**Kick-off: pneumatic articulated load-balancing arm, floor-column type**

Machining and gearbox plants ask us for an arm that lets one operator lift castings from a pallet into a machine by hand, with compressed air carrying the weight. We expect to build 60 a year.

**Load and work area**
- Payload 200 kg including the gripper, its centre up to 300 mm off the tool axis.
- Reach at least 2.0 m from the column's axis at every working height, all round the column.
- The outer arm swings at least 90° to either side, to get round door posts. The tool turns without limit.
- Vertical travel at least 1.0 m. The tool shank's lower end comes down to 1.3 m above the floor or lower.
- A balanced load starts up or down with no more than 150 N at the hand.

**Safety**
- The operator can lock the height, and hold the outer arm and the tool against 150 N m each.
- If the load drops off or the air fails, the tool rises or falls at no more than 0.5 m/s.
- A hanging load can't be released.

**Site**
- Concrete floor, 700 x 700 mm free; 3.5 m headroom; no more than 700 kg, for the plants' trucks.
- Air at 7 bar on a G1/2 connection. No electricity. Indoors, with oil mist and chips, two shifts.

**Grippers**
- They exist already. They clamp on a round shank of 85 mm, at least 200 mm long, with two M12 cross threads 32 and 100 mm above its end.
- They need air at the shank, send a "gripped" air signal and obey a "release" one.

We have a general fabrication and machining shop with a paint line. Regular suppliers offer castings, forgings, mouldings, sheet work, heat treatment, plating, large-part machining and pneumatic components.

---

## What the load does to the arm

The load weighs 200 × 9.81 = 1,962 N. Aiming for 2.42 m of reach with the arm level, and adding the 300 mm offset, it tilts the column with 1,962 × 2.72 = 5.3 kN m. I estimate 3.9 kN m for the arm's own weight, so the column is sized for 9.2 kN m from any direction.

The operator's 150 N is under 8% of the load. Balance error and friction therefore decide the lift.

## Choosing the lift

| Question | Chosen | Alternative | Why it loses |
|---|---|---|---|
| What carries the weight | air cylinders | counterweight | On a 600 mm tail it needs 200 × 1,200/600 = 400 kg for the load alone. That breaks the 700 kg limit, and it can't follow the part's weight |
| What keeps the outer arm level | parallelogram | carriage on a mast | 9.2 kN m on rollers 0.5 m apart presses each pair with 18 kN; at 0.01 rolling friction that is about 370 N at the hand |
| Cylinders | two, beside the lower link | one below it | One needs a 226 mm bore. With the arm down, the barrel's front is 50 mm from the link's axis, where about 170 mm would be needed |
| Bore | 160 mm | 125 mm | 125 needs 4.6 bar, which leaves 0.9 bar to drive the flow if the supply sags to 5.5 |
| Cylinder source | our own | catalogue | With the arm down the pins are 747 mm apart. Less 424 of stroke, 323 remains; a standard 160 cylinder with clevis and rod eye takes over 400 |
| Holding the joints | disc brakes | index pins | Pins hold only at set angles |

## One pressure for the whole lift

The links are 1,200 mm long and swing 30° up and down, which gives 1,200 mm of travel. The cylinders' foot pins lie 155 mm ahead of the lower link's pin and 395 below it. They push on a trunnion 1,030 mm along the link. With these positions, the lift at the head stays between 0.350 and 0.357 of the thrust.

Two 160 mm bores give 4,021 N per bar, or about 1,420 N per bar at the tool. The empty arm needs an estimated 1.4 bar and the load 1,962/1,420 = 1.4 more, so it floats at 2.8 bar. The ratio's spread costs 2.8 × 4,021 × 0.0034 = ±38 N.

The load alone puts 1,962 × 1,303/335 = 7.6 kN horizontally on each pair of pins. Plain bushes on 40 mm pins would add about 50 N at the hand, so each link end has two needle bearings.

The trunnion's 30 mm journals take 6 kN each at 3 bar. From the cylinder's axis to the journal's shoulder is 39.5 mm, which gives 90 MPa.

## Column and turret

The post is a 150 mm square tube with a 10 mm wall. At the gussets' tips its corners see 9.2 kN m × 99.9 mm / 17.5 × 10⁶ mm⁴ = 53 MPa. A 5 mm wall would see 96 MPa at the same weld toes.

The 600 mm base has eight M20 anchors; with the arm over a corner anchor, the worst pulls 9.2 kN m × 292/340,000 mm² = 7.9 kN. A bought four-point slewing ring carries the turret. Six M20 screws hold its inner ring, as the turret tube covers two of the eight places. Those two are on the side that the load presses down.

## Elbow, tool spindle and brakes

Both upright axes use the same pair of 32012 tapered bearings, about 0.3 m apart. At the elbow the load's moment is 1,962 × 1.1 = 2.2 kN m, or about 7 kN per bearing. Polyurethane buffers meet the forearm at 102° and end its swing at 110°.

Each brake has a ring piston of 136 cm². At 7 bar it pushes 9.5 kN, less 0.5 for its return springs. At 71.5 mm mean radius and a friction of 0.28 it holds 180 N m.

The spindle is hollow. A rotary joint between its bearings passes the tool's air and both signals to a coupling in the shank's end.

## What happens when something fails

- **Hand off the button:** a lock valve traps the cylinders' air.
- **Supply lost:** the lock valve shuts and a reservoir applies both brakes.
- **Load or cylinder air lost:** a hydraulic damper under the lower link is limited to 0.11 m/s. The tool moves vertically up to 3.83 times as fast, or 0.42 m/s. If the cylinders lose their air, the damper carries 3,980 N × 3.83 = 15.2 kN; it is rated 16 kN.
- **Release of a hanging load:** a valve passes the signal only within 0.15 bar of the empty setting, which is 213 N of load. It can't guard a load that hangs with the arm on its bottom stop, where DOWN lets the cylinders' pressure fall to that setting. Before the design is released, the signal must therefore also pass a valve that opens only when the part's weight, down to the lightest part, is off the shank. This takes a sprung joint, set to the gripper's weight, below the spindle's bearings, where the brake's 9 kN can't mask the part; it must be tested with the load 300 mm off centre.

## Making 60 a year

This number doesn't pay for dies or patterns. The arm is cut plate and tube, welded, with turned parts at the joints.

| Pieces | Material | Process | What it asks of the shape |
|---|---|---|---|
| Base plate | S235 | plasma, drill | flat outline |
| Post, turret, head and forearm tubes | S355 box section | saw, mill, drill | plain cuts and windows |
| Gussets, flange, turret foot, yoke plates | S355 | laser | stock where the ring seats are cut after stress relief |
| Links with sleeves | S355 tube | saw, cross-bore, weld | bearing seats bored after welding |
| Link pins | 16MnCr5 | turn, case-harden, grind | plain cylinders |
| Barrels, caps, pistons, port bosses | 6061-T6 | turn; hone the barrels | screwed caps, no tie rods |
| Piston rods | C45 | turn, grind, hard chrome | threads at both ends |
| Trunnion, elbow shaft, spindle | 42CrMo4 | turn, grind | stepped diameters |
| Bearing housings, brake discs | C45 | turn, drill | round flanges |
| Rod and eye bushes, thrust rings | phosphor bronze | turn | pressed in |
| Brake chambers, pistons, drums | 6061-T6 | turn, mill | round, with few milled features |
| Linings | phenolic laminate | laser | flat ring |
| Wrist cover | DC01 | laser, roll | one strip, open at the back |

Bearings, slewing ring, seals, damper, valves, rotary joints, hose reel, pendant and screws are bought.

## Hoses

A 12 mm hose rises inside the post to a rotary fitting in the slewing ring. Each cylinder has a 16 mm hose and a hose-burst elbow. One 10 mm and nine 4 mm hoses run inside the upper link to the head; nine of the ten go on through the forearm. The pendant hangs from a reel on the forearm.

## Assembly and service

1. Anchor and level the pedestal; fit the air inlet, rotary fitting and slewing ring.
2. Screw on the turret and its valves.
3. Build links and cylinders on the bench, then pin them to the turret.
4. Pin on the head and fit the damper.
5. Slide in the forearm and pass its shaft up; set the bearings and fit the elbow brake. Lay the rotary joint in the wrist, pass the spindle up through it and set its bearings.
6. Fit the tool coupling, wrist cover, spindle brake, reel and hoses; leak-test and set the balance.

The link pins have grease nipples. A plugged 70 mm hole in the turret foot gives access to the rotary fitting. Shims under the brake disc set its gap.

## Check against the brief

| Target | Result | Verdict |
|---|---|---|
| 200 kg, 300 mm off centre | 2.8 bar of 3 available; post 53 MPa | balance not shown, as 1.4 of the 2.8 bar is estimated: the arm must be weighed, and the load regulator's range widened if it is heavier; strength and weld life to be tested |
| Reach 2.0 m at every height | 2.26 m at both ends of travel, 2.42 level | met |
| All round; tool endless | no stop on either axis | met |
| Outer arm 90° each way | 102° to the buffer | met |
| Travel 1.0 m, from 1.3 m or lower | 1.2 m, from 1.14 m | met |
| 150 N at the hand | ±38 N from geometry, plus friction | to be tested |
| Lock the height | trapped air | to be tested |
| Hold 150 N m | 180 N m at 7 bar | to be tested, as it rests on a friction of 0.28; missed at 5.5 bar |
| 0.5 m/s after a failure | 0.42 m/s while the damper holds | missed if the cylinders lose their air suddenly, as that can overload the damper; otherwise to be tested |
| No release while hanging | blocked above 213 N, but not on the bottom stop or once the cylinders have lost their air | missed in those cases and for parts under about 22 kg; otherwise to be tested |
| Height 3.5 m; floor 700 x 700 mm | 3.07 m; 600 x 600 mm | met |
| 700 kg | about 510 kg estimated | to be weighed |
| 7 bar on G1/2, no electricity | all-air controls | met |
| Oil mist and chips, two shifts | sealed bearings, 5 micron air filter; brake linings open to the mist | not shown: under a friction of 0.23 the brakes miss 150 N m, so a shield has to be worked out; wear to be tested |
| Shank and tool air | 85 mm, 219 mm exposed, threads at 32 and 100 | met |

Weak spots; a change named here must be made, and a test passed, before the design is released:
- The slew has no brake, so a locked arm can still turn about the column and crush someone with its load. It needs an air brake that locks with the other two, and a reservoir that feeds all three. To withstand the same push at the tool as the elbow, 0.8 m from it, the brake must hold 150 × 2.42/0.8 = 454 N m. This need is missed: the brake's disc, its seat between pedestal and turret, its air line and the reservoir's volume have still to be worked out.
- At 5.5 bar the brakes hold only about 140 N m. The 150 N m asked takes 5.9 bar, so their ring pistons must grow.
- The damper has 5% in hand if the cylinders lose their air. That is too little for a sudden loss, which can load it with up to twice the steady force, 2 × 15.2 = 30.4 kN, and with more if the pins have play. Its rod end, rated 24 kN, is too weak for that as well. The damper must give way to a stronger one, sized for the shock, with mounts to match. Its size in the room between the cylinders and their hoses, the rod end, the pins, the lugs and the clevis with its screws have still to be worked out.
- The post's stress reverses as a loaded arm slews half a turn. The weld toes at the gussets' tips are ground, and their life is to be tested. The range is 2 × 53 = 106 MPa; Eurocode 3 gives a long gusset's end 56 MPa for two million cycles, so about 0.3 million at 106. The half turns in the arm's life must be counted, and the post's wall thickened if they are more.
- The weighing valve is specified as one block, but I know of no catalogue unit that does it all. It may have to be piped from separate valves in a cabinet. Either a supplier must confirm the block, or the cabinet's circuit, size and place have to be worked out.

The model doesn't have the required changes yet: it still has the 16 kN damper and its mounts and the 136 cm² brake pistons, and lacks the slew brake, the reservoir for all three brakes, the shield for the brake linings, and the sprung joint with its valve.

design.py (build123d, millimetres) builds the pieces and their assembly, and ends with product, the parts list, where each made piece names the folder of its shop programs. Its other words: bodies: what moves as one, the first standing still; joins: how the copies of a body hold; joints: a tree, each at 0 in the pose drawn; stops: copies that meet at the end of a range; loops: pins that close a linkage; couples: gears, screws, belts and cables; springs: their two ends; cables: drawn only; order: each copy with the way it comes from, and how far; show: about six seconds of the product at work; stands: false if it is held, hung or bolted down; mounted: what a wall, door or bench holds; carries: the load of its use; yearly: how many are made in a year; spec: the ratings, loads, sizes and flows of such a product; drives: what moves each axis; tools: tool points with their payload. Part 1 of 4:

FILE: design.py
"""Floor-column pneumatic balancing arm: slew, parallelogram lift, elbow and tool spindle."""

import math
from collections import namedtuple

from build123d import *


EDGE_BREAK = 0.3  # x 45 degrees on the cut edges that a hand meets, modelled at holes only; small pieces are tumbled instead

# ---- Pedestal
BASE, BASE_T = 600, 30
ANCHOR_D, ANCHOR_OUT, ANCHOR_SIDE = 22, 270, 110  # for M20 floor anchors
LEVEL_AT = 250
POST, POST_WALL, POST_R, POST_TOP = 150, 10, 15, 1375
INLET_Z, POST_HAND_HOLE, INLET_PLATE, INLET_PLATE_T, INLET_SCREWS = 95, 65, 100, 12, 38  # air inlet on the lid of a hand hole
GUSSET_T, GUSSET_W, GUSSET_H, GUSSET_TIP, GUSSET_TOE = 10, 204, 735, 30, 30
RELIEF_W, RELIEF_H, RELIEF_AT, RELIEF_R = 22, 166, (135, 435), 10
TOP_GUSSET_W, TOP_GUSSET_H, TOP_GUSSET_TOE = 88, 168, 5
POST_CORNER = (POST / 2 - POST_R) * math.sqrt(2) + POST_R
FLANGE_D, FLANGE_T, FLANGE_STOCK, VENT_AT = 400, 20, 25, 45

# ---- Slewing ring and turret
RING_D, RING_SPLIT, RING_BORE, RING_OUTER_H, RING_STEP, RING_H = 392, 302, 190, 57, 12, 72
RING_OUTER_PCD, RING_INNER_PCD, RING_THREAD_L, PILOT_PLAY = 355, 230, 42, 0.2
EIGHT = [22.5 + 45 * k for k in range(8)]
FOOT_ANGLES = [a for a in EIGHT if abs(a - 180) > 30]
RING_Z = POST_TOP + FLANGE_T
FOOT_D, FOOT_T, FOOT_SEAT, FOOT_SEAT_D, TONGUE_X, TONGUE_W = 300, 20, 2, 308, -325, 210
FOOT_Z = RING_Z + RING_H - FOOT_SEAT
DECK_Z = FOOT_Z + FOOT_T
FEED_R, FEED_ANGLE, FEED_D = 71, 135, 22  # way of the feed hose
FOOT_HAND_HOLE, FOOT_HAND_AT = 70, (22, 51)  # for changing the rotary joint under the turret
TURRET_X, TURRET_DEEP, TURRET_W, WALL, TURRET_R = -190, 150, 200, 8, 20
TURRET_FRONT, TURRET_REAR = TURRET_X - TURRET_DEEP / 2, TURRET_X + TURRET_DEEP / 2
PIVOT_X, PIVOT_Z, LINK_GAP = -215, 1985, 335
WINDOW_W, WINDOW_H, WINDOW_R = 112, 214, 10
HOSE_HOLE_D, HOSE_HOLE_Z = 65, 1802
CAP_H, CAP_R, CAP_FRONT, CAP_REAR, CAP_NOTCH = 100, 16, -70, 185, 55
TURRET_H = PIVOT_Z + LINK_GAP - CAP_H / 2 - DECK_Z
RIB_T, RIB_FOOT_X, RIB_TOP_X, RIB_SHOULDER, RIB_SLOPE = 12, 124, 7, 430, 30
RIB_WINDOW_X, RIB_LOW_WINDOW, RIB_HIGH_WINDOW, RIB_SCREW = (-85, 25), (18, 129), (257, 370), (104, 420)
SEAT, SEAT_WALL, SEAT_R, SEAT_L, SEAT_CAP_T = 60, 5, 8, 320, 3
LUG_T, LUG_R, LUG_RIM = 15, 28, 11
PIVOT_D, PIVOT_W, PIVOT_BALL, PIVOT_BALL_W = 35, 12, 29, 16  # a spherical plain bearing GE 20 in each lug takes up the weldments' skew
LUG_BORE, LUG_SHOULDER, LUG_SEAT_L = PIVOT_D - 0.02, 32, (LUG_T + PIVOT_W) / 2
PIN_PLATE_T, PIN_PLATE_H, PIN_PLATE_X, PIN_PLATE_SCREW = 5, 64, (-38, 135), 94
NUT_PLATE_L, NUT_PLATE_W, NUT_PLATE_T, NUT_PITCH = 70, 34, 20, 34

# ---- Parallelogram
LINK, LINK_D, LINK_WALL, LINK_OVER, LIFT = 1200, 100, 6, 45, 30
PIN_D, PIN_PLAY, PIN_L = 40, 0.03, 256
BOSS_D, BOSS_L, WELD_GAP, PIN_SCREW_Y = 55, (TURRET_W - WINDOW_W) / 2, 0.2, 68
SLEEVE_D, SLEEVE_L, NEEDLE_D, NEEDLE_W = 65, 104, 50, 20  # NK 40/20
THRUST_L, THRUST_PROUD, PIN_SEAL_D, PIN_SEAL_W = 8, 2, 47, 4
LINK_SHIM = 1.9  # each pack is made up to leave 0.2 of end float, whatever the box section's width
GREASE_Y = 16  # where grease leaves each link pin, between its two bearings
PRESS, BUSH_PLAY = 0.06, 0.07  # a bush's bore closes in by 0.05 as it is pressed in
NEEDLE_SEAT = NEEDLE_D - 0.02
SPACER_L = SLEEVE_L - 2 * (THRUST_L - THRUST_PROUD + NEEDLE_W)
COLLAR_D, COLLAR_W = 60, 18
LOOM_X, LINK_HOSE_AT, LOOM_HOLE, LOOM_BORE = 140, 1110, 26, 20  # way of the hoses along the arm, and its grommets' bore
TRUNNION_AT, TRUNNION_D, TRUNNION_HALF, JOURNAL_D, JOURNAL_END = 1030, 60, 107.5, 30, 183.5
RUN_PLAY = 0.05
BLOCK_AT, BLOCK_L, BLOCK_W, BLOCK_DROP = 710, 70, 55, 97
HEAD_X, HEAD_Z = PIVOT_X - LINK * math.cos(math.radians(LIFT)), PIVOT_Z + LINK * math.sin(math.radians(LIFT))

# ---- Cylinders; lengths run along the axis from the foot pin
CYL_X, CYL_Y, CYL_Z = -370, 147, 1590  # one pressure balances the rated load to 40 N over the whole lift, less than its friction
CYL_D, BORE, CYL_REAR, CYL_L = 175, 160, 35, 572
CAP_L, CAP_RIM, CAP_THREAD, CAP_PITCH, CAP_NOSE = 48, 4, 164, 2, 140
CAP_THREAD_Z, CAP_GROOVE_Z, CAP_LAND_Z = (8, 20), 28, 36
CAP_SQUARE, GLAND_D, GLAND_L = 60, 56, 15
BARREL_L, PORT_AT, BARREL_THREAD_L = CYL_L - 2 * CAP_RIM, 43, 17  # each port opens between the cap's land and the piston's seal
PORT_BOSS_D, PORT_BOSS_L, PORT_SPOT, PORT_STUD = 32, 15, 2, 12  # G1/2 to ISO 1179-1: takes studs up to 14 long
CORD, GROOVE_W, CAP_GROOVE_D = 3.5, 4.7, 154.4
BUMPER_D, BUMPER_BORE, BUMPER_T, BUMPER_SLOT = 120, 60, 8, 8
PISTON_D, PISTON_L, PISTON_SEAL_W, PISTON_GROOVE = 159.2, 35, 10, (145, 19, 10.5)
PISTON_SPANNER, PLATE_SPANNER = 90, 70  # between the holes for a face spanner
GUIDE_GROOVE = (157, 5, 10)  # diameter, start, width
ROD_D, ROD_THREAD, ROD_PITCH, ROD_END, ROD_RELIEF = 40, 30, 2, 28, 4
ROD_FLATS, ROD_FLATS_L = 36, 16  # for a spanner
ROD_NECK, ROD_CORD, ROD_GLAND_D = 27, 3, 31.8  # the O-ring between rod and piston
ROD_BUSH_D, ROD_BUSH_L, WIPER_D, WIPER_W = 46, 40, 48, 6
Fork = namedtuple("Fork", "length width rise base radius gap throat pin")  # rise: from the pin to the face that it is screwed to
FOOT_FORK, DAMPER_FORK = Fork(100, 60, CYL_REAR, 12, 25, 22, 30, 20), Fork(65, 40, 25, 8, 14, 17, 17, 12)
FORK_PILOT_D, FORK_PILOT_L, FOOT_PIN_L = 30, 3, 70
FORK_PCD, FORK_ANGLES, FORK_STEP = 84, (30, 150, 210, 330), 30  # of the cap's 12 holes the fork takes the four that bring the ports on top
FORK_SET_Y, FOOT_PIN_NECK, FOOT_PIN_GROOVE = 20, 17, 7  # a set screw in a groove keeps the foot pin
FOOT_SHIM = (FOOT_FORK.gap - PIVOT_BALL_W) / 2 - 0.1  # shared out between the two sides as the cylinder hangs from its eye
SADDLE, SADDLE_TIP, SADDLE_L, SADDLE_OUT, SADDLE_LOCK, SADDLE_FLOOR, SADDLE_STEP = 60, 12, 92, 21, 77, 52, 52
EYE_BORE, EYE_FLANGE, CHEEK_T, CHEEK_SCREWS, WASHER_T = 36, 4, 15, (17, 41), 4
EYE_L = SADDLE - EYE_FLANGE
ROD_X, ROD_Z = PIVOT_X - TRUNNION_AT * math.cos(math.radians(LIFT)), PIVOT_Z + TRUNNION_AT * math.sin(math.radians(LIFT))
CYL_OPEN = math.hypot(ROD_X - CYL_X, ROD_Z - CYL_Z)
CYL_SHUT = math.hypot(ROD_X - CYL_X, 2 * PIVOT_Z - ROD_Z - CYL_Z)
PISTON_AT = CYL_REAR + CYL_L - CAP_L - BUMPER_T - PISTON_L - 0.3
ROD_L = round(CYL_OPEN - SADDLE_L + ROD_END - PISTON_AT, 1)
DAMPER_X, DAMPER_Z, DAMPER_D, DAMPER_L, DAMPER_ROD, DAMPER_EYE = -295, 1675, 40, 420, 20, 15
DAMPER_LUG_T, DAMPER_LUG_R, DAMPER_PIN, CLEVIS_SCREWS = 12, 16, DAMPER_FORK.pin, (24, 12)
ROD_END_D, ROD_END_W, ROD_END_L, ROD_END_THREAD, BALL_D, BALL_W = 32, 12, 50, 18, 22.2, 16  # ISO 12240-4, series K

# ---- Head, yokes and forearm; heights run from the forearm's middle
HEAD_FRONT, HEAD_REAR, HEAD_OVER = -77, 53, 45
HEAD_TAP_X = -46
STRAP_T, STRAP_W, STRAP_Z, STRAP_SCREW, STRAP_END, STRAP_HOLE = 10, 40, 109, -18, 33, 24
STRAP_BUSH_D, STRAP_BUSH_HEAD, STRAP_BUSH_BORE = 36, 6, 16.5
YOKE_R, YOKE_BACK, YOKE_T, YOKE_H, BACK_T = 96, 126, 12, LINK_GAP / 2, 30
YOKE_IN = YOKE_H - YOKE_T
YOKE_CHEEK_T, YOKE_CHEEK_X, NOTCH_X, NOTCH_MOUTH, NOTCH_FLOOR = 6, 8, 79, 89, 77
YOKE_SCREWS, YOKE_HOSE_Z, COVER_SCREW = (42, 100), -78, (60, 142)
# The forearm meets a buffer flat at 102 degrees; at the end of its swing, 12 mm and 40 J later, it is still 3 degrees off the cheek.
BUFFER_D, BUFFER_L, BUFFER_OUT, BUFFER_Z, BUFFER_TILT, ELBOW_SWING = 35, 50, 84, -45, 12, 110  # sized for the loaded arm
STRAP_X = YOKE_BACK - BACK_T / 2
ELBOW_X, ARM_Z = HEAD_X + HEAD_FRONT - YOKE_BACK, HEAD_Z + YOKE_H
HUB_D, HUB_BORE, HUB_L, HUB_SCREWS, HUB_SPOT = 110, 60.08, 260, (65, -105), 52.5
HUB_SCREW_ANGLE = -95  # 5 degrees forward of square, so that the lower screw passes the cheek
FOREARM, ARM_W, ARM_H, ARM_WALL, ARM_R, ARM_HOSE_AT = 800, 70, 130, 5, 10, 115
WRIST_X = ELBOW_X - FOREARM
WRIST_R, WRIST_CORNER, WRIST_BACK, WRIST_BACK_T, WRIST_CHEEK_T = 103, 23, 92, 15, 8
WRIST_HOSE, WRIST_HOSE_D = (70, 72), 14
WRIST_STRUT, WRIST_WINDOW_W, WRIST_WINDOW_H = 12, 60, 160  # each cheek has a window for the lower housing's screws
COVER_T, COVER_H, COVER_RETURN, COVER_HOLE, COVER_PLAY = 2, 334, 14, 9, 1

# ---- Bearings of both upright axes: tapered rollers 32012, back to back
SHAFT_D, CUP_D, CUP_W, BEARING_W, BEARING_Z = 60, 95, 17.5, 23, 148
CONE_Z = BEARING_Z + BEARING_W
HOUSING_D, HOUSING_T, SPIGOT_D, SPIGOT_L, HOUSING_PCD = 178, 24, 115, 15, 150
SEAL_D, SEAL_W, SEAL_Z = 80, 8, 136
STUB_D, STUB_Z, STUB_END, SPINDLE_END, TOOL_HOLES = 85, -174, -192, -413, (-313, -381)
TOOL_HOLE_EDGE = 0.8  # still 0.3 where the stub's round falls away beside the hole
SEAL_COVER_T, STUB_SEAL_D, STUB_SEAL_W, STUB_SEAL_AT = 26, 110, 12, 9.5
NUT_D, NUT_H, NUT_PITCH_M60, TAB_D, TAB_T, TAB_SLOT, TAB_FLOOR = 80, 11, 2, 86, 1.5, 8, 27.5  # KM12 and MB12
THREAD_Z, NECK_D, DRUM_SEAT, SHAFT_TOP = (169, 186), 42, 35, 294
# Two keys share a brake's torque in a steel hub: 67 MPa on their flanks at 170 N m, 102 MPa when the lining slips at 260 N m.
KEY_W, KEY_H, KEY_L, KEY_Z, KEY_DEEP, KEYWAY_TO, KEY_ANGLES = 10, 8, 36, 273.5, 5, 20.8, (0, 180)  # DIN 6885 A
END_SCREWS = [(0, side * 10) for side in (-1, 1)]  # two M8 clamp the hub with 31 kN against the brake's thrust of 9 kN

# ---- The tool's air crosses the last axis in a rotary joint between the wrist's bearings, and runs down the hollow spindle
SPINDLE_BORE, SPINDLE_BORE_TOP = 40, -100
HOSE_SLOT_W, HOSE_SLOT_Z = 12, (-114, -24)  # reaches the axis; 37 MPa beside it with the rated load 300 off centre
UNION_D, UNION_SLEEVE, UNION_Z, UNION_PORT_X = 116, 80, (-20, 4, 90, 96), 68  # heights: rotor's foot, stator's foot and top, rotor's top
UNION_SET_Z, UNION_SET_ANGLES, STAY_Z, STAY_X = -8, (135, 225), 80, 88
COUPLING_D, COUPLING_L, COUPLING_FLANGE, COUPLING_SINK, COUPLING_PCD = 64, 45, 4.5, 10, 52  # flush with the spindle's end

# ---- Brakes
BRAKE_FOOT_T, BRAKE_FRONT, BRAKE_REAR, BRAKE_W, BAR, BAR_X, BAR_BOLT = 4, -118, -5, 166, 28, -104, 69
BRAKE_FOOT_RIM, TORQUE_T, TORQUE_R = 3, 5, 70
STAND_D, STAND_H, STAND_ROOM, STAND_WEB, STAND_PCD = 130, BRAKE_FOOT_T + BAR, 106, 11, 94
STEM_D, STEM_TOP, STEM_THREAD, STEM_PITCH, STEM_THREAD_L = 58, 74, 52, 1.5, 9  # leaves the piston 3.5 of travel
CHAMBER_D, CHAMBER_H, CHAMBER_FLOOR, CHAMBER_BORE, CHAMBER_NECK = 165, 34, 19, 150, 72
DOG_W, DOG_H, DOG_BORE, BRAKE_PORT_Z, BRAKE_PORT_R = 16, 8, 154, 9.5, 63
PRY_W, PRY_DEEP, PRY_ANGLE = 6, 1.5, 45  # a nick in the chamber's rim on either side, to lever the piston out
# Four steel pins take the piston's torque: at 260 N m each bears 1.1 kN, 9 MPa in the piston and 45 MPa at the mouth of its seat.
TORQUE_PIN_D, TORQUE_PIN_L, TORQUE_PIN_PCD, TORQUE_PIN_SEAT, TORQUE_PIN_WAY = 12, 28, 122, 15, 14
TORQUE_PIN_BORE = TORQUE_PIN_D - 0.03
CHAMBER_Z = YOKE_H + STAND_H + TORQUE_T
BRAKE_PISTON_D, BRAKE_PISTON_T, BRAKE_GROOVES, BRAKE_RECESS = 158, 6, (7.5, 24), (100, 6.5)  # heights from the chamber's underside
BRAKE_GROOVE_W, BRAKE_GROOVE_DEEP, BRAKE_PLAY = 4.5, 3, 0.2
SPRING_D, SPRING_WIRE, SPRING_L, SPRING_FREE, SPRING_COILS, SPRING_PCD = 10, 1.4, 14.5, 18, 4.5, 87
SPRING_Z, SPRING_PLATE_D = YOKE_H + STEM_TOP, 98
SIX = [30 + 60 * k for k in range(6)]
FOUR = [45 + 90 * k for k in range(4)]
LINING_D, LINING_BORE, LINING_T, AIR_GAP = BRAKE_PISTON_D, 128, 3, 1
LINING_Z = CHAMBER_Z + CHAMBER_H + BRAKE_PISTON_T
DISC_D, DISC_BORE, DISC_T, DISC_PCD, DISC_Z = 160, 102, 6, 128, LINING_Z + LINING_T + AIR_GAP
DISC_WEB_D, DISC_WEB_T, DISC_HUB_D = 114, 10, 60  # the disc is one with its hub, and carries the drum
DRUM_D, DRUM_H, DRUM_HOLE, DRUM_HUB, DRUM_Z = 180, 59, 43, 41, DISC_Z + DISC_T
DRUM_WASHER_D, DRUM_WASHER_T = 41, 8  # takes the brake's thrust
DRUM_SHIM = 1.5  # a pack of 0.5 to 2.5 under the disc's hub sets the air gap

# ---- Valves and hose ways
G34, G12, G38, G18 = (26.441, 1.814), (20.955, 1.814), (16.662, 1.337), (9.728, 0.907)  # ISO 228 pipe threads: diameter, pitch
VALVE_Y, VALVE_OUT, VALVE_EAR, VALVE_H = 50, 36, 38, 60
COLUMN = {"filter": 1600, "balance": 1700, "lock": HOSE_HOLE_Z, "weighing": 1905, "brake": 2060}  # heights of the air units on the turret's back
FAR_X, FAR_COLUMN = -150, {"load": 1700, "set-down": 1905, "priority": 2150}  # the air units on the turret's far side
MAIN_HOSE, TWIN_PORT, OUTLET_HOLE = 16, 12, 54  # the lock valve's two outlets reach through the turret's wall
REEL_AT, REEL_D, REEL_W, REEL_EAR, REEL_WOUND, REEL_HOLE = (230, -12), 150, 60, 86, 120, 22  # on the forearm's far side, from the spindle's axis
CONTROL_HOSE, HAND_DROP = 13, 1200
TOOL_HOSE = 10  # 7.5 inside
HEAD_HOSE, HEAD_FEED, GROMMET_HOLE = (62, 364), (30, 175), 16

COARSE = {5: 0.8, 6: 1, 8: 1.25, 10: 1.5, 12: 1.75, 16: 2, 20: 2.5}
CORE = {5: 4.2, 6: 5, 8: 6.8, 10: 8.5, 12: 10.2, 16: 14, 20: 17.5, ROD_THREAD: 28, G34[0]: 24.5, G12[0]: 19, G38[0]: 15.25, G18[0]: 8.8}
X, Y, Z = Vector(1, 0, 0), Vector(0, 1, 0), Vector(0, 0, 1)
ON_Z = (Align.CENTER, Align.CENTER, Align.MIN)

# A drilled hole. depth is that of the full diameter; a blind one ends in the drill's point.
Drilled = namedtuple("Drilled", "at along d depth blind thread pitch thread_depth sink ream", defaults=(False, 0, 0, 0, 0, False))


def tapped(at, along, thread, depth, blind=False, pitch=0):
    """A tapped hole; a blind one is drilled two pitches beyond its thread."""
    pitch = pitch or COARSE[thread]
    return Drilled(at, along, CORE[thread], depth + 2 * pitch * blind, blind, thread, pitch, depth)


def broken(hole, edge=EDGE_BREAK):
    """The hole with the edge of its mouth broken."""
    return hole._replace(sink=(hole.thread or hole.d) + 2 * edge)


def polar(diameter, angle, z=0):
    return diameter / 2 * math.cos(math.radians(angle)), diameter / 2 * math.sin(math.radians(angle)), z


def half_section(*corners):
    """The sketch of a turned piece from its corners: (diameter, z) or (diameter, z, chamfer)."""
    points = [Vector(c[0] / 2, c[1]) for c in corners]
    rim = []
    for k, (corner, here) in enumerate(zip(corners, points)):
        beside = points[k - 1], points[(k + 1) % len(points)]
        rim += [here + (p - here).normalized() * corner[2] for p in beside] if corner[2:] else [here]
    with BuildSketch(Plane.XZ) as section:
        Polygon(*rim, align=None)
    return section.sketch


def outline(*corners):
    """A flat sketch from its corners: (x, y) or (x, y, radius)."""
    with BuildSketch() as flat:
        Polygon(*[c[:2] for c in corners], align=None)
        for x, y, radius in [c for c in corners if c[2:]]:
            fillet(flat.vertices().sort_by_distance((x, y, 0))[0], radius)
    face = flat.sketch.face()
    return face if face.normal_at().Z > 0 else -face


def box_section(width, height, wall, radius, plane=Plane.XY):
    with BuildSketch(plane) as section:
        RectangleRounded(width, height, radius)
        RectangleRounded(width - 2 * wall, height - 2 * wall, radius - wall, mode=Mode.SUBTRACT)
    return section.sketch


def bush_section(outside, bore, length, edge=0.5):
    return half_section((bore, 0, edge), (outside, 0, edge), (outside, length, edge), (bore, length, edge))


def drill(holes):
    """Takes the holes out of the piece that is being built."""
    for h in holes:
        mouth = h.thread or h.d
        corners = [(0, 0), (h.sink, 0), (mouth, (h.sink - mouth) / 2)] if h.sink else [(0, 0), (mouth, 0)]
        if h.thread:
            corners += [(h.thread, h.thread_depth)] + [(h.d, h.thread_depth)] * (h.depth > h.thread_depth)
        corners += [(h.d, h.depth)] * (h.depth > h.thread_depth) + [(0, h.depth + 0.3 * h.d * h.blind)]
        place = Plane(h.at, z_dir=h.along)
        revolve(place * half_section(*corners), Axis(h.at, h.along), mode=Mode.SUBTRACT)


def round_bar(at, along, diameter, length, mode=Mode.ADD):
    """Adds or takes away a cylinder that starts at a point."""
    with Locations(Plane(at, z_dir=along)):
        Cylinder(diameter / 2, length, align=ON_Z, mode=mode)


def block(xs, ys, zs, mode=Mode.ADD):
    with Locations((min(xs), min(ys), min(zs))):
        Box(abs(xs[1] - xs[0]), abs(ys[1] - ys[0]), abs(zs[1] - zs[0]), align=(Align.MIN,) * 3, mode=mode)


# ======== Pedestal
BASE_HOLES = [broken(Drilled((*p, BASE_T), -Z, ANCHOR_D, BASE_T)) for a in (-ANCHOR_OUT, ANCHOR_OUT) for b in (-ANCHOR_SIDE, ANCHOR_SIDE)
              for p in ((a, b), (b, a))]
LEVEL_HOLES = [broken(tapped((x, y, BASE_T), -Z, 16, BASE_T)) for x in (-LEVEL_AT, LEVEL_AT) for y in (-LEVEL_AT, LEVEL_AT)]


def make_base_plate():
    with BuildPart() as plate:
        with BuildSketch():
            RectangleRounded(BASE, BASE, 3)
        extrude(amount=BASE_T)
        drill(BASE_HOLES + LEVEL_HOLES)
    return plate.part


POST_L = POST_TOP - BASE_T
INLET_CORNERS = [(a * INLET_SCREWS, b * INLET_SCREWS) for a in (-1, 1) for b in (-1, 1)]
POST_HOLES = ([Drilled((POST / 2, 0, INLET_Z - BASE_T), -X, POST_HAND_HOLE, POST_WALL)]
              + [tapped((POST / 2, y, INLET_Z - BASE_T + z), -X, 6, POST_WALL) for y, z in INLET_CORNERS])


def make_post():
    with BuildPart() as post:
        extrude(box_section(POST, POST, POST_WALL, POST_R), POST_L)
        drill(POST_HOLES)
    return post.part


INLET_PLATE_HOLES = ([tapped((0, 0, INLET_PLATE_T), -Z, G12[0], INLET_PLATE_T, pitch=G12[1])]
                     + [Drilled((*p, INLET_PLATE_T), -Z, 6.6, INLET_PLATE_T) for p in INLET_CORNERS])


def make_inlet_plate():
    with BuildPart() as plate:
        with BuildSketch():
            RectangleRounded(INLET_PLATE, INLET_PLATE, 10)
        extrude(amount=INLET_PLATE_T)
        drill(INLET_PLATE_HOLES)
    return plate.part


def make_tall_gusset():
    with BuildPart() as gusset:
        with BuildSketch():
            add(outline((0, 0), (GUSSET_W, 0), (GUSSET_W, GUSSET_TOE), (GUSSET_TIP, GUSSET_H), (0, GUSSET_H)))
            with Locations(*[(0, z + RELIEF_H / 2) for z in RELIEF_AT]):
                RectangleRounded(2 * RELIEF_W, RELIEF_H, RELIEF_R, mode=Mode.SUBTRACT)
        extrude(amount=GUSSET_T)
    return gusset.part


def make_top_gusset():
    with BuildPart() as gusset:
        extrude(outline((0, 0), (0, -TOP_GUSSET_H), (TOP_GUSSET_TOE / 2, -TOP_GUSSET_H), (TOP_GUSSET_W, -TOP_GUSSET_TOE), (TOP_GUSSET_W, 0)),
                GUSSET_T)
    return gusset.part


FLANGE_HOLES = [Drilled(polar(RING_OUTER_PCD, a, FLANGE_T), -Z, 22, FLANGE_T) for a in EIGHT]
FLANGE_VENTS = [Drilled((x, 0, FLANGE_STOCK), -Z, 8, FLANGE_STOCK) for x in (-VENT_AT, VENT_AT)]
FLANGE_PORT = [tapped((0, 0, FLANGE_STOCK), -Z, G34[0], FLANGE_STOCK, pitch=G34[1])]


def make_flange():
    with BuildPart() as flange:
        pilot = RING_SPLIT - PILOT_PLAY  # centres the outer ring
        revolve(half_section((0, 0), (FLANGE_D, 0), (FLANGE_D, FLANGE_T), (pilot, FLANGE_T), (pilot, FLANGE_STOCK, 1), (0, FLANGE_STOCK)), Axis.Z)
        drill(FLANGE_HOLES + FLANGE_VENTS + FLANGE_PORT)
    return flange.part


# ======== Turret
FOOT_HOLES = ([Drilled(polar(RING_INNER_PCD, a, FOOT_SEAT), Z, 22, FOOT_T - FOOT_SEAT) for a in FOOT_ANGLES]
              + [Drilled(polar(2 * FEED_R, FEED_ANGLE), Z, FEED_D, FOOT_T)])


def turret_foot_blank():
    with BuildPart() as foot:
        with BuildSketch() as plan:
            Circle(FOOT_D / 2)
            add(outline((0, TONGUE_W / 2), (TONGUE_X, TONGUE_W / 2, 3), (TONGUE_X, -TONGUE_W / 2, 3), (0, -TONGUE_W / 2)))
            fillet(plan.vertices().filter_by(lambda v: TONGUE_X / 2 < v.X < 0), 40)
            with Locations(FOOT_HAND_AT):
                Circle(FOOT_HAND_HOLE / 2, mode=Mode.SUBTRACT)
        extrude(amount=FOOT_T)
    return foot.part


def make_turret_foot():
    with BuildPart() as foot:
        add(turret_foot_blank())
        pilot = RING_BORE - PILOT_PLAY  # centres on the inner ring
        revolve(half_section((pilot - 2, 0), (FOOT_SEAT_D, 0), (FOOT_SEAT_D, FOOT_SEAT), (pilot, FOOT_SEAT), (pilot, 1)), Axis.Z, mode=Mode.SUBTRACT)
        drill(FOOT_HOLES)
    return foot.part


TURRET_PIN = (PIVOT_X - TURRET_X, PIVOT_Z - DECK_Z)
VALVE_SCREWS = [(VALVE_Y, z + side * VALVE_EAR) for z in COLUMN.values() for side in (-1, 1)]
FAR_SCREWS = [z + side * VALVE_EAR for z in FAR_COLUMN.values() for side in (-1, 1)]
KEY_WAYS = [(side * PIN_SCREW_Y, PIVOT_Z) for side in (-1, 1)]
TURRET_HOLES = ([tapped((TURRET_DEEP / 2, y, z - DECK_Z), -X, 5, WALL) for y, z in VALVE_SCREWS]
                + [tapped((FAR_X - TURRET_X, TURRET_W / 2, z - DECK_Z), -Y, 5, WALL) for z in FAR_SCREWS]
                + [broken(Drilled((TURRET_DEEP / 2, y, z - DECK_Z), -X, GROMMET_HOLE, WALL)) for y, z in KEY_WAYS]
                + [broken(Drilled((TURRET_DEEP / 2, VALVE_Y, COLUMN["lock"] - DECK_Z), -X, OUTLET_HOLE, WALL))])
TURRET_HOLES += [broken(Drilled((-TURRET_DEEP / 2, 0, HOSE_HOLE_Z - DECK_Z), X, HOSE_HOLE_D, WALL)),
                 *[Drilled((TURRET_PIN[0], side * TURRET_W / 2, TURRET_PIN[1]), Y * -side, BOSS_D, WALL) for side in (-1, 1)]]


def make_turret_tube():
    with BuildPart() as tube:
        extrude(box_section(TURRET_DEEP, TURRET_W, WALL, TURRET_R), TURRET_H)
        with BuildSketch(Plane.YZ):
            with Locations((0, TURRET_PIN[1]), (0, TURRET_PIN[1] + LINK_GAP)):
                RectangleRounded(WINDOW_W, WINDOW_H, WINDOW_R)
        extrude(amount=-TURRET_DEEP, mode=Mode.SUBTRACT)
        drill(TURRET_HOLES)
    return tube.part


CAP_HOLES = [Drilled((PIN_PLATE_SCREW + k * NUT_PITCH / 2, side * TURRET_W / 2, 0), Y * -side, 17.5, WALL) for side in (-1, 1) for k in (-1, 1)]
CAP_HOLES += [Drilled((LOOM_X, VALVE_Y, -CAP_H / 2), Z, LOOM_HOLE, WALL)]


def make_turret_cap():
    with BuildPart() as cap:
        extrude(box_section(TURRET_W, CAP_H, WALL, CAP_R, Plane.YZ.offset(CAP_FRONT)), CAP_REAR - CAP_FRONT)
        with BuildSketch():
            with Locations((CAP_NOTCH - WINDOW_H / 2, 0)):
                RectangleRounded(WINDOW_H, WINDOW_W, WINDOW_R)
        extrude(amount=CAP_H, both=True, mode=Mode.SUBTRACT)
        round_bar((0, -TURRET_W / 2, 0), Y, BOSS_D, TURRET_W, Mode.SUBTRACT)
        drill(CAP_HOLES)
    return cap.part


RIB_HOLES = [tapped((*RIB_SCREW, RIB_T), -Z, 10, RIB_T)]


def make_rib():
    rise = math.tan(math.radians(RIB_SLOPE))
    (near, far), (low, high) = RIB_WINDOW_X, RIB_HIGH_WINDOW
    with BuildPart() as rib:
        with BuildSketch():
            add(outline((TURRET_REAR, 0), (RIB_FOOT_X, 0), (RIB_FOOT_X, RIB_SHOULDER, 15),
                        (RIB_TOP_X, RIB_SHOULDER + (RIB_FOOT_X - RIB_TOP_X) * rise, 70), (RIB_TOP_X, TURRET_H, 3), (TURRET_REAR, TURRET_H)))
            add(outline((near, low, 10), (far, low, 10), (far, high, 10), (near, high + (far - near) * rise, 10)), mode=Mode.SUBTRACT)
            with Locations(((near + far) / 2, sum(RIB_LOW_WINDOW) / 2)):
                RectangleRounded(far - near, RIB_LOW_WINDOW[1] - RIB_LOW_WINDOW[0], 8, mode=Mode.SUBTRACT)
        extrude(amount=RIB_T)
        drill(RIB_HOLES)
    return rib.part


SEAT_VENT = [Drilled((0, -SEAT / 2, SEAT / 2), Y, 6, SEAT_WALL)]  # underneath


def make_seat_tube():
    with BuildPart() as tube:
        extrude(box_section(SEAT, SEAT, SEAT_WALL, SEAT_R), SEAT_L)
        drill(SEAT_VENT)
    return tube.part


def make_seat_cap():
    with BuildPart() as cap:
        with BuildSketch():
            RectangleRounded(SEAT - SEAT_WALL, SEAT - SEAT_WALL, SEAT_R - SEAT_WALL / 2)
        extrude(amount=SEAT_CAP_T)
    return cap.part


SEAT_AT = (TURRET_FRONT - SEAT / 2 - CYL_X, DECK_Z + SEAT / 2 - CYL_Z)  # from the foot pin


def seat_lug_blank():
    with BuildPart() as lug:
        with BuildSketch():
            with Locations(SEAT_AT):
                RectangleRounded(SEAT + 2 * LUG_RIM, SEAT + 2 * LUG_RIM, SEAT_R + LUG_RIM)
            Circle(LUG_R)
            add(outline(*lug_flanks()))
            with Locations(SEAT_AT):
                RectangleRounded(SEAT + 2 * WELD_GAP, SEAT + 2 * WELD_GAP, SEAT_R, mode=Mode.SUBTRACT)
            Circle(LUG_SHOULDER / 2, mode=Mode.SUBTRACT)
        extrude(amount=LUG_T)
    return lug.part


def make_seat_lug():
    with BuildPart() as lug:
        add(seat_lug_blank())
        round_bar((0, 0, LUG_T), -Z, LUG_BORE, LUG_SEAT_L, Mode.SUBTRACT)
    return lug.part


def lug_flanks():
    """The corners of the two straight flanks that run from the lug's eye to the frame round the seat tube."""
    corners, radius = [], SEAT_R + LUG_RIM
    for side in (-1, 1):
        centre = Vector(SEAT_AT) + Vector(1, 1) * side * (SEAT / 2 - SEAT_R)
        normal = centre.normalized().rotate(Axis.Z, side * math.degrees(math.acos((LUG_R - radius) / centre.length)))
        corners += [normal * LUG_R, centre + normal * radius][::-side]
    return [(p.X, p.Y) for p in corners]


def make_damper_lug():
    reach = TURRET_FRONT - DAMPER_X
    with BuildPart() as lug:
        with BuildSketch():
            Circle(DAMPER_LUG_R)
            Rectangle(reach, 2 * DAMPER_LUG_R, align=(Align.MIN, Align.CENTER))
        extrude(amount=DAMPER_LUG_T)
        drill(DAMPER_LUG_HOLES)
    return lug.part


DAMPER_LUG_HOLES = [Drilled((0, 0, DAMPER_LUG_T), -Z, DAMPER_PIN, DAMPER_LUG_T, ream=True)]


BOSS_HOLES = [tapped((BOSS_D / 2, 0, PIN_SCREW_Y - WINDOW_W / 2), -X, 6, (BOSS_D - PIN_D) / 2 + 1)]


def make_pin_boss():
    with BuildPart() as boss:
        outside = BOSS_D - WELD_GAP  # the outer end has a weld chamfer; the bead is dressed flush
        revolve(half_section((PIN_D, 0, 1), (outside, 0, 1), (outside, BOSS_L, 4), (PIN_D, BOSS_L, 1)), Axis.Z)
        drill(BOSS_HOLES)
    return boss.part


def make_pin_plate():
    with BuildPart() as plate:
        with BuildSketch():
            with Locations((sum(PIN_PLATE_X) / 2, 0)):
                RectangleRounded(PIN_PLATE_X[1] - PIN_PLATE_X[0], PIN_PLATE_H, 4)
            Circle(PIN_D / 2 + 0.25, mode=Mode.SUBTRACT)
            with Locations((PIN_PLATE_SCREW, 0)), GridLocations(NUT_PITCH, 0, 2, 1):
                Circle(17.5 / 2, mode=Mode.SUBTRACT)
        extrude(amount=PIN_PLATE_T)
    return plate.part


NUT_PLATE_HOLES = [tapped((k * NUT_PITCH / 2, 0, NUT_PLATE_T), -Z, 16, NUT_PLATE_T) for k in (-1, 1)]


def make_nut_plate():
    with BuildPart() as plate:
        with BuildSketch():
            RectangleRounded(NUT_PLATE_L, NUT_PLATE_W, 5)
        extrude(amount=NUT_PLATE_T)
        drill(NUT_PLATE_HOLES)
    return plate.part


# ======== Links; they run along -x from the turret's pin
def cross_hole(along, diameter):
    return Drilled((-along, LINK_D / 2, 0), -Y, diameter, LINK_D)


SLEEVE_HOLES = [cross_hole(0, SLEEVE_D), cross_hole(LINK, SLEEVE_D)]
LOWER_LINK_HOLES = SLEEVE_HOLES + [cross_hole(TRUNNION_AT, TRUNNION_D)]
UPPER_LINK_HOLES = SLEEVE_HOLES + [cross_hole(LINK_HOSE_AT, LOOM_HOLE)._replace(depth=2 * LINK_WALL)]


def link_tube(holes):
    with BuildPart() as tube:
        with BuildSketch(Plane.YZ.offset(LINK_OVER)):
            Circle(LINK_D / 2)
            Circle(LINK_D / 2 - LINK_WALL, mode=Mode.SUBTRACT)
        extrude(amount=-LINK - 2 * LINK_OVER)
        drill(holes)
    return tube.part


def make_upper_link():
    return link_tube(UPPER_LINK_HOLES)


def make_lower_link():
    return link_tube(LOWER_LINK_HOLES)


def make_link_sleeve():
    with BuildPart() as sleeve:
        revolve(bush_section(SLEEVE_D - WELD_GAP, NEEDLE_SEAT, SLEEVE_L, 1), Axis.Z)
    return sleeve.part


def make_bearing_spacer():
    with BuildPart() as spacer:
        revolve(bush_section(NEEDLE_D - 0.3, PIN_D + 3, SPACER_L), Axis.Z)
    return spacer.part


def make_thrust_ring():
    with BuildPart() as ring:
        outside, bore = NEEDLE_D + PRESS, PIN_D + 0.5
        revolve(half_section((PIN_SEAL_D, 0, 0.3), (outside, 0, 0.5), (outside, THRUST_L, 0.5), (bore, THRUST_L, 0.5), (bore, PIN_SEAL_W),
                             (PIN_SEAL_D, PIN_SEAL_W)), Axis.Z)
    return ring.part


PIN_GREASE_WAY = Drilled((0, 0, PIN_L / 2), -Z, CORE[G38[0]], PIN_L / 2 - GREASE_Y + 3, True, *G38, 12)  # from the far end
PIN_GREASE_HOLE = Drilled(((PIN_D - PIN_PLAY) / 2, 0, GREASE_Y), -X, 5, PIN_D / 2 - 5)


def make_link_pin():
    with BuildPart() as pin:
        revolve(half_section((0, -PIN_L / 2), (PIN_D - PIN_PLAY, -PIN_L / 2, 1), (PIN_D - PIN_PLAY, PIN_L / 2, 1), (0, PIN_L / 2)), Axis.Z)
        drill([PIN_GREASE_WAY, PIN_GREASE_HOLE])
    return pin.part


TRUNNION_HOLES = [tapped((0, 0, side * JOURNAL_END), Z * -side, 10, 20, True) for side in (-1, 1)]


def make_trunnion():
    half = [(TRUNNION_D - WELD_GAP, TRUNNION_HALF, 1), (JOURNAL_D - RUN_PLAY, TRUNNION_HALF, 1), (JOURNAL_D - RUN_PLAY, JOURNAL_END, 1),
            (0, JOURNAL_END)]
    with BuildPart() as trunnion:
        revolve(half_section(*[(c[0], -c[1], *c[2:]) for c in half[::-1]], *half), Axis.Z)
        drill(TRUNNION_HOLES)
    return trunnion.part


CLEVIS_CORNERS = [(x * CLEVIS_SCREWS[0], y * CLEVIS_SCREWS[1]) for x in (-1, 1) for y in (-1, 1)]
BLOCK_HOLES = [tapped((*p, -BLOCK_DROP), Z, 8, 20, True) for p in CLEVIS_CORNERS]
BLOCK_TOP = -42


def make_damper_block():
    with BuildPart() as post:
        block((-BLOCK_L / 2, BLOCK_L / 2), (-BLOCK_W / 2, BLOCK_W / 2), (-BLOCK_DROP, BLOCK_TOP))
        round_bar((-BLOCK_L, 0, 0), X, LINK_D, 2 * BLOCK_L, Mode.SUBTRACT)
        round_bar((0, 0, -BLOCK_DROP), Z, FORK_PILOT_D, FORK_PILOT_L + 1, Mode.SUBTRACT)
        drill(BLOCK_HOLES)
    return post.part


def piloted_fork(f, holes):
    """A fork about its pin's axis, with a base and a pilot toward +z."""
    pilot, top = FORK_PILOT_D - PILOT_PLAY, f.rise + FORK_PILOT_L
    with BuildPart() as fork:
        with BuildSketch(Plane.XZ):
            Circle(f.radius)
            Rectangle(2 * f.radius, f.rise, align=(Align.CENTER, Align.MIN))
            with Locations((0, f.rise - f.base / 2)):
                Rectangle(f.length, f.base)
            Circle(f.pin / 2, mode=Mode.SUBTRACT)
        extrude(amount=f.width / 2, both=True)
        block((-f.length / 2, f.length / 2), (-f.gap / 2, f.gap / 2), (-f.radius, f.throat), Mode.SUBTRACT)
        revolve(half_section((0, f.rise), (pilot, f.rise), (pilot, top, 0.5), (0, top)), Axis.Z)
        drill(holes)
    return fork.part


CLEVIS_HOLES = [Drilled((*p, DAMPER_FORK.rise), -Z, 9, DAMPER_FORK.base) for p in CLEVIS_CORNERS]


def make_damper_clevis():  # takes the damper's pin in double shear
    return piloted_fork(DAMPER_FORK, CLEVIS_HOLES)


# ======== Cylinders
BARREL_PORTS = [Drilled((CYL_D / 2, 0, z), -X, CORE[G12[0]], (CYL_D - BORE) / 2 + 1) for z in (PORT_AT, BARREL_L - PORT_AT)]


def make_barrel():
    relief = BARREL_THREAD_L + 4
    end = [(BORE, relief + 3), (CAP_THREAD - 2, relief), (CAP_THREAD + 1, relief), (CAP_THREAD + 1, BARREL_THREAD_L), (CAP_THREAD, BARREL_THREAD_L),
           (CAP_THREAD, 0), (CYL_D, 0)]
    with BuildPart() as barrel:
        revolve(half_section(*end, *[(d, BARREL_L - z) for d, z in end[::-1]]), Axis.Z)
        drill(BARREL_PORTS)
        for port in BARREL_PORTS:
            round_bar(port.at, -X, PORT_BOSS_D, PORT_SPOT, Mode.SUBTRACT)
    return barrel.part


PORT_BOSS_HOLES = [tapped((0, 0, PORT_BOSS_L), -Z, G12[0], PORT_BOSS_L, pitch=G12[1])]


def make_port_boss():  # the barrel's wall is too thin for a pipe thread, so each fitting's neck is this boss
    outside = PORT_BOSS_D - WELD_GAP
    with BuildPart() as boss:
        revolve(half_section((0, 0), (outside, 0, 0.5), (outside, PORT_BOSS_L, 1), (0, PORT_BOSS_L)), Axis.Z)
        drill(PORT_BOSS_HOLES)
    return boss.part


def cap_rim():
    """The outside that both end caps share: flange, relief, thread, land with its O-ring groove, and nose."""
    (start, stop), land, relief = CAP_THREAD_Z, BORE - 0.2, CAP_THREAD - 3
    return [(CYL_D, 0, 0.5), (CYL_D, CAP_RIM), (relief, CAP_RIM), (relief, start), (CAP_THREAD, start), (CAP_THREAD, stop, 1.5), (land, stop),
            (land, CAP_GROOVE_Z), (CAP_GROOVE_D, CAP_GROOVE_Z), (CAP_GROOVE_D, CAP_GROOVE_Z + GROOVE_W), (land, CAP_GROOVE_Z + GROOVE_W),
            (land, CAP_LAND_Z, 1), (CAP_NOSE, CAP_LAND_Z), (CAP_NOSE, CAP_L, 1)]


FRONT_CAP_HOLES = [tapped((x * CAP_SQUARE / 2, y * CAP_SQUARE / 2, 0), Z, 10, 16, True) for x in (-1, 1) for y in (-1, 1)]
REAR_CAP_HOLES = [tapped(polar(FORK_PCD, a), Z, 10, 22, True) for a in range(0, 360, FORK_STEP)]


def make_front_cap():
    seat, web = CAP_L - ROD_BUSH_L, ROD_D + 1
    with BuildPart() as cap:
        revolve(half_section((WIPER_D, -GLAND_L, 0.5), (GLAND_D, -GLAND_L, 1), (GLAND_D, 0), *cap_rim(), (ROD_BUSH_D, CAP_L, 1), (ROD_BUSH_D, seat),
                             (web, seat),
                             (web, WIPER_W - GLAND_L), (WIPER_D, WIPER_W - GLAND_L)), Axis.Z)
        drill(FRONT_CAP_HOLES)
    return cap.part


def make_rear_cap():
    with BuildPart() as cap:
        revolve(half_section((0, FORK_PILOT_L + 1), (FORK_PILOT_D, FORK_PILOT_L + 1), (FORK_PILOT_D, 0, 0.5), *cap_rim(), (0, CAP_L)), Axis.Z)
        drill(REAR_CAP_HOLES)
    return cap.part


def groove(top, floor, start, width):
    return [(top, start), (floor, start), (floor, start + width), (top, start + width)]


PISTON_HOLES = [Drilled(polar(PISTON_SPANNER, a), Z, 8, 10, True) for a in (0, 180)]  # for a face spanner


PISTON_THREAD_L = PISTON_L - ROD_RELIEF


def make_piston():
    with BuildPart() as piston:
        revolve(half_section((ROD_THREAD, 0), (PISTON_D, 0, 1), *groove(PISTON_D, *GUIDE_GROOVE), *groove(PISTON_D, *PISTON_GROOVE),
                             (PISTON_D, PISTON_L, 1),
                             (ROD_GLAND_D, PISTON_L, 0.5), (ROD_GLAND_D, PISTON_THREAD_L), (ROD_THREAD, PISTON_THREAD_L)), Axis.Z)
        drill(PISTON_HOLES)
    return piston.part


def make_piston_rod():
    shoulder = ROD_L - ROD_END
    with BuildPart() as rod:
        revolve(half_section((0, 1), (ROD_THREAD, 1, 1.5), *groove(ROD_THREAD, ROD_NECK, PISTON_THREAD_L, ROD_RELIEF)[:3],
                             (ROD_D - RUN_PLAY, PISTON_L, 1),
                             (ROD_D - RUN_PLAY, shoulder, 1), *groove(ROD_THREAD, ROD_NECK, shoulder, ROD_RELIEF)[1:], (ROD_THREAD, ROD_L, 1.5),
                             (0, ROD_L)), Axis.Z)
        for side in (-1, 1):
            block((side * ROD_FLATS / 2, side * ROD_D), (-ROD_D, ROD_D), (shoulder - ROD_FLATS_L, shoulder), Mode.SUBTRACT)
    return rod.part


def make_rod_bush():
    with BuildPart() as bush:
        revolve(bush_section(ROD_BUSH_D + PRESS, ROD_D + BUSH_PLAY, ROD_BUSH_L), Axis.Z)
    return bush.part


def flat_ring(outside, bore, thickness, holes=()):
    with BuildPart() as ring:
        with BuildSketch():
            Circle(outside / 2)
            Circle(bore / 2, mode=Mode.SUBTRACT)
        extrude(amount=thickness)
        drill(holes)
    return ring.part


def make_bumper():  # the slot lets the air reach the whole piston while it lies on the rubber
    with BuildPart() as bumper:
        with BuildSketch():
            Circle(BUMPER_D / 2)
            Circle(BUMPER_BORE / 2, mode=Mode.SUBTRACT)
            Rectangle(BUMPER_D, BUMPER_SLOT, align=(Align.MIN, Align.CENTER), mode=Mode.SUBTRACT)
        extrude(amount=BUMPER_T)
    return bumper.part


FORK_HOLES = [Drilled(polar(FORK_PCD, a, CYL_REAR), -Z, 11, FOOT_FORK.base) for a in FORK_ANGLES]

FORK_SET_HOLE = [tapped((-FOOT_FORK.radius, -FORK_SET_Y, 0), X, 6, FOOT_FORK.radius - FOOT_FORK.pin / 2 + 1)]


def make_foot_fork():
    return piloted_fork(FOOT_FORK, FORK_HOLES + FORK_SET_HOLE)


def make_foot_pin():  # alike at both ends
    outside = FOOT_FORK.pin - PIN_PLAY
    half = [*groove(outside, FOOT_PIN_NECK, FORK_SET_Y - FOOT_PIN_GROOVE / 2, FOOT_PIN_GROOVE), (outside, FOOT_PIN_L / 2, 1), (0, FOOT_PIN_L / 2)]
    with BuildPart() as pin:
        revolve(half_section(*[(c[0], -c[1], *c[2:]) for c in half[::-1]], *half), Axis.Z)
    return pin.part


SADDLE_ROD_HOLE = Drilled((0, 0, -SADDLE_L), Z, CORE[ROD_THREAD], SADDLE_L - SADDLE_FLOOR, False, ROD_THREAD, ROD_PITCH, ROD_END + 4)
SADDLE_EYE_HOLE = [Drilled((0, 0, -SADDLE_FLOOR), Z, 9, SADDLE_FLOOR - SADDLE / 2 + 1)]
SADDLE_HOLES = [tapped((x * CHEEK_SCREWS[0], -SADDLE_OUT, -CHEEK_SCREWS[1]), Y, 8, 13, True) for x in (-1, 1)] + [
    tapped((x * SADDLE / 2, 0, -SADDLE_LOCK), X * -x, 8, (SADDLE - ROD_THREAD) / 2 + 2) for x in (-1, 1)]


def make_rod_saddle():
    with BuildPart() as saddle:
        block((-SADDLE / 2, SADDLE / 2), (-SADDLE_OUT, SADDLE - SADDLE_OUT), (-SADDLE_L, -SADDLE_TIP))
        round_bar((0, -SADDLE_OUT, 0), Y, SADDLE, SADDLE, Mode.SUBTRACT)
        block((-SADDLE, SADDLE), (SADDLE_OUT, SADDLE), (-SADDLE_L, -SADDLE_STEP), Mode.SUBTRACT)
        drill([SADDLE_ROD_HOLE] + SADDLE_EYE_HOLE + SADDLE_HOLES)
    return saddle.part


EYE_GREASE_Z, NIPPLE_SPOT_D, NIPPLE_SPOT = EYE_L / 2, 10, 0.5  # the nipple is on the side that carries no load
EYE_HOLES = [tapped((SADDLE / 2, 0, SADDLE_OUT - EYE_FLANGE), -X, 8, (SADDLE - EYE_BORE) / 2 + 1),
             tapped((-SADDLE / 2, 0, EYE_GREASE_Z), X, 6, (SADDLE - EYE_BORE) / 2 + 1)]
EYE_BUSH_HOLES = [Drilled((-EYE_BORE / 2, 0, EYE_GREASE_Z), X, 3, (EYE_BORE - JOURNAL_D) / 2 + 1)]


def make_rod_eye():
    with BuildPart() as eye:
        revolve(bush_section(SADDLE, EYE_BORE, EYE_L), Axis.Z)
        drill(EYE_HOLES)
        round_bar(EYE_HOLES[1].at, X, NIPPLE_SPOT_D, NIPPLE_SPOT, Mode.SUBTRACT)
    return eye.part


def make_eye_bush():
    bore, seat, flange = JOURNAL_D + BUSH_PLAY, EYE_BORE + PRESS, SADDLE - 0.5
    with BuildPart() as bush:
        revolve(half_section((bore, -EYE_FLANGE, 0.5), (flange, -EYE_FLANGE, 0.5), (flange, 0), (seat, 0),
                             *groove(seat, EYE_BORE - 2, EYE_GREASE_Z - 2, 4), (seat, EYE_L - 2, 0.5), (bore, EYE_L - 2, 0.5)), Axis.Z)
        drill(EYE_BUSH_HOLES)
    return bush.part


CHEEK_HOLES = [Drilled((x * CHEEK_SCREWS[0], -CHEEK_SCREWS[1], CHEEK_T), -Z, 9, CHEEK_T, sink=18) for x in (-1, 1)]


def make_rod_cheek():
    with BuildPart() as cheek:
        with BuildSketch():
            Circle(SADDLE / 2)
            add(outline((-SADDLE / 2, 0), (-SADDLE / 2, -SADDLE_L, 2), (SADDLE / 2, -SADDLE_L, 2), (SADDLE / 2, 0)))
            Circle(JOURNAL_D / 2 + 0.5, mode=Mode.SUBTRACT)
        extrude(amount=CHEEK_T)
        drill(CHEEK_HOLES)
    return cheek.part


def make_trunnion_washer():
    return flat_ring(JOURNAL_D + 4, 10.5, WASHER_T)


# ======== Head; its origin is the lower link pin
HEAD_TOP = LINK_GAP + HEAD_OVER
HEAD_HOLES = (
    [Drilled((STRAP_SCREW + k * NUT_PITCH / 2, side * TURRET_W / 2, YOKE_H + z), Y * -side, 17.5, WALL) for side in (-1, 1)
     for z in (-STRAP_Z, STRAP_Z) for k in (-1, 1)]
    + [broken(tapped((HEAD_TAP_X, side * TURRET_W / 2, YOKE_H), Y * -side, 8, WALL)) for side in (-1, 1)]
    + [tapped((HEAD_FRONT, 0, YOKE_H), X, 8, WALL), Drilled((HEAD_FRONT, 0, YOKE_H + YOKE_HOSE_Z), X, LOOM_HOLE, WALL),
       Drilled((HEAD_FRONT, *HEAD_HOSE), X, GROMMET_HOLE, WALL)]
    + [Drilled((HEAD_FRONT, y * YOKE_SCREWS[0], YOKE_H + z * YOKE_SCREWS[1]), X, 17.5, WALL) for y in (-1, 1) for z in (-1, 1)]
    + [broken(Drilled((HEAD_REAR, side * PIN_SCREW_Y, z), -X, 12, WALL)) for side in (-1, 1) for z in (0, LINK_GAP)]
    + [Drilled((HEAD_REAR, *HEAD_FEED), -X, LOOM_HOLE, WALL)])


def make_head_tube():
    with BuildPart() as tube:
        extrude(box_section(HEAD_REAR - HEAD_FRONT, TURRET_W, WALL, TURRET_R, Plane(((HEAD_FRONT + HEAD_REAR) / 2, 0, -HEAD_OVER))),
                HEAD_OVER + HEAD_TOP)
        with BuildSketch(Plane.YZ):
            with Locations((0, 0), (0, LINK_GAP)):
                RectangleRounded(WINDOW_W, WINDOW_H, WINDOW_R)
        extrude(amount=HEAD_REAR, mode=Mode.SUBTRACT)
        for z in (0, LINK_GAP):
            round_bar((0, -TURRET_W / 2, z), Y, BOSS_D, TURRET_W, Mode.SUBTRACT)
        drill(HEAD_HOLES)
    return tube.part


STRAP_FRONT = HEAD_FRONT - BACK_T / 2
STRAP_HOLES = [Drilled((STRAP_FRONT, 0, STRAP_T), -Z, STRAP_HOLE, STRAP_T)]


def make_strap():
    with BuildPart() as strap:
        with BuildSketch():
            add(outline((STRAP_FRONT, -STRAP_W / 2), (STRAP_END, -STRAP_W / 2, 3), (STRAP_END, STRAP_W / 2, 3), (STRAP_FRONT, STRAP_W / 2)))
            with Locations((STRAP_FRONT, 0)):
                Circle(STRAP_W / 2)
            with Locations((STRAP_SCREW, 0)), GridLocations(NUT_PITCH, 0, 2, 1):
                Circle(17.5 / 2, mode=Mode.SUBTRACT)
        extrude(amount=STRAP_T)
        drill(STRAP_HOLES)
    return strap.part


STRAP_BUSH_L = TURRET_W / 2 - YOKE_R + STRAP_T


def make_strap_bush():
    body, top = STRAP_HOLE - 0.2, STRAP_BUSH_L + STRAP_BUSH_HEAD
    with BuildPart() as bush:
        revolve(half_section((STRAP_BUSH_BORE, 0), (body, 0, 0.5), (body, STRAP_BUSH_L), (STRAP_BUSH_D, STRAP_BUSH_L), (STRAP_BUSH_D, top, 1),
                             (STRAP_BUSH_BORE, top)), Axis.Z)
    return bush.part


# ======== Yokes; their origin is on the upright axis
YOKE_PLATE_HOLES = [Drilled(polar(HOUSING_PCD, a, YOKE_T), -Z, 11, YOKE_T) for a in EIGHT]
WRIST_PLATE_HOLES = YOKE_PLATE_HOLES + [Drilled((*WRIST_HOSE, YOKE_T), -Z, WRIST_HOSE_D, YOKE_T)]


def bearing_plate(radius, corner, holes):
    with BuildPart() as plate:
        with BuildSketch():
            Circle(radius)
            add(outline((0, -radius), (YOKE_BACK, -radius, corner), (YOKE_BACK, radius, corner), (0, radius)))
            Circle(SPIGOT_D / 2, mode=Mode.SUBTRACT)
        extrude(amount=YOKE_T)
        drill(holes)
    return plate.part


def make_yoke_plate():
    return bearing_plate(YOKE_R, 1, YOKE_PLATE_HOLES)


def make_wrist_plate():
    return bearing_plate(WRIST_R, WRIST_CORNER, WRIST_PLATE_HOLES)


YOKE_CHEEK_HOLES, COVER_HOLES = [[tapped((COVER_SCREW[0], z * COVER_SCREW[1], t), -Z, 8, t) for z in (-1, 1)] for t in (YOKE_CHEEK_T, WRIST_CHEEK_T)]
YOKE_CHEEK_HOLES += [Drilled((STRAP_X, z * STRAP_Z, YOKE_CHEEK_T), -Z, 17.5, YOKE_CHEEK_T) for z in (-1, 1)]


def make_yoke_cheek():
    upper = [(YOKE_BACK, YOKE_IN), (YOKE_CHEEK_X, YOKE_IN), (YOKE_CHEEK_X, NOTCH_MOUTH, 2), (NOTCH_X, NOTCH_FLOOR, 5)]
    with BuildPart() as cheek:
        extrude(outline(*upper, *[(c[0], -c[1], *c[2:]) for c in upper[::-1]]), YOKE_CHEEK_T)
        drill(YOKE_CHEEK_HOLES)
    return cheek.part


def make_wrist_cheek():  # the strut ahead of its window takes the brake's thrust from plate to plate
    with BuildPart() as cheek:
        with BuildSketch():
            with Locations((YOKE_CHEEK_X, 0)):
                Rectangle(YOKE_BACK - WRIST_CORNER - YOKE_CHEEK_X, 2 * YOKE_IN, align=(Align.MIN, Align.CENTER))
            with Locations((YOKE_CHEEK_X + WRIST_STRUT + WRIST_WINDOW_W / 2, 0)):
                RectangleRounded(WRIST_WINDOW_W, WRIST_WINDOW_H, WINDOW_R, mode=Mode.SUBTRACT)
        extrude(amount=WRIST_CHEEK_T)
        drill(COVER_HOLES)
    return cheek.part


BACK_FACE, BACK_HALF = YOKE_BACK - BACK_T, YOKE_R - YOKE_CHEEK_T
YOKE_BACK_HOLES = (
    [tapped((YOKE_BACK, y * YOKE_SCREWS[0], z * YOKE_SCREWS[1]), -X, 16, BACK_T) for y in (-1, 1) for z in (-1, 1)]
    + [tapped((STRAP_X, y * BACK_HALF, z * STRAP_Z), Y * -y, 16, 28, True) for y in (-1, 1) for z in (-1, 1)]
    + [Drilled((BACK_FACE, 0, 0), X, 9, BACK_T), Drilled((BACK_FACE, 0, YOKE_HOSE_Z), X, LOOM_HOLE + 4, BACK_T, sink=LOOM_HOLE + 10)])
BUFFER_SEATS = [Rot(0, 0, -side * BUFFER_TILT) * Pos(ARM_W / 2 + BUFFER_L, side * BUFFER_OUT, BUFFER_Z) * Rot(0, -90, 0) for side in (-1, 1)]
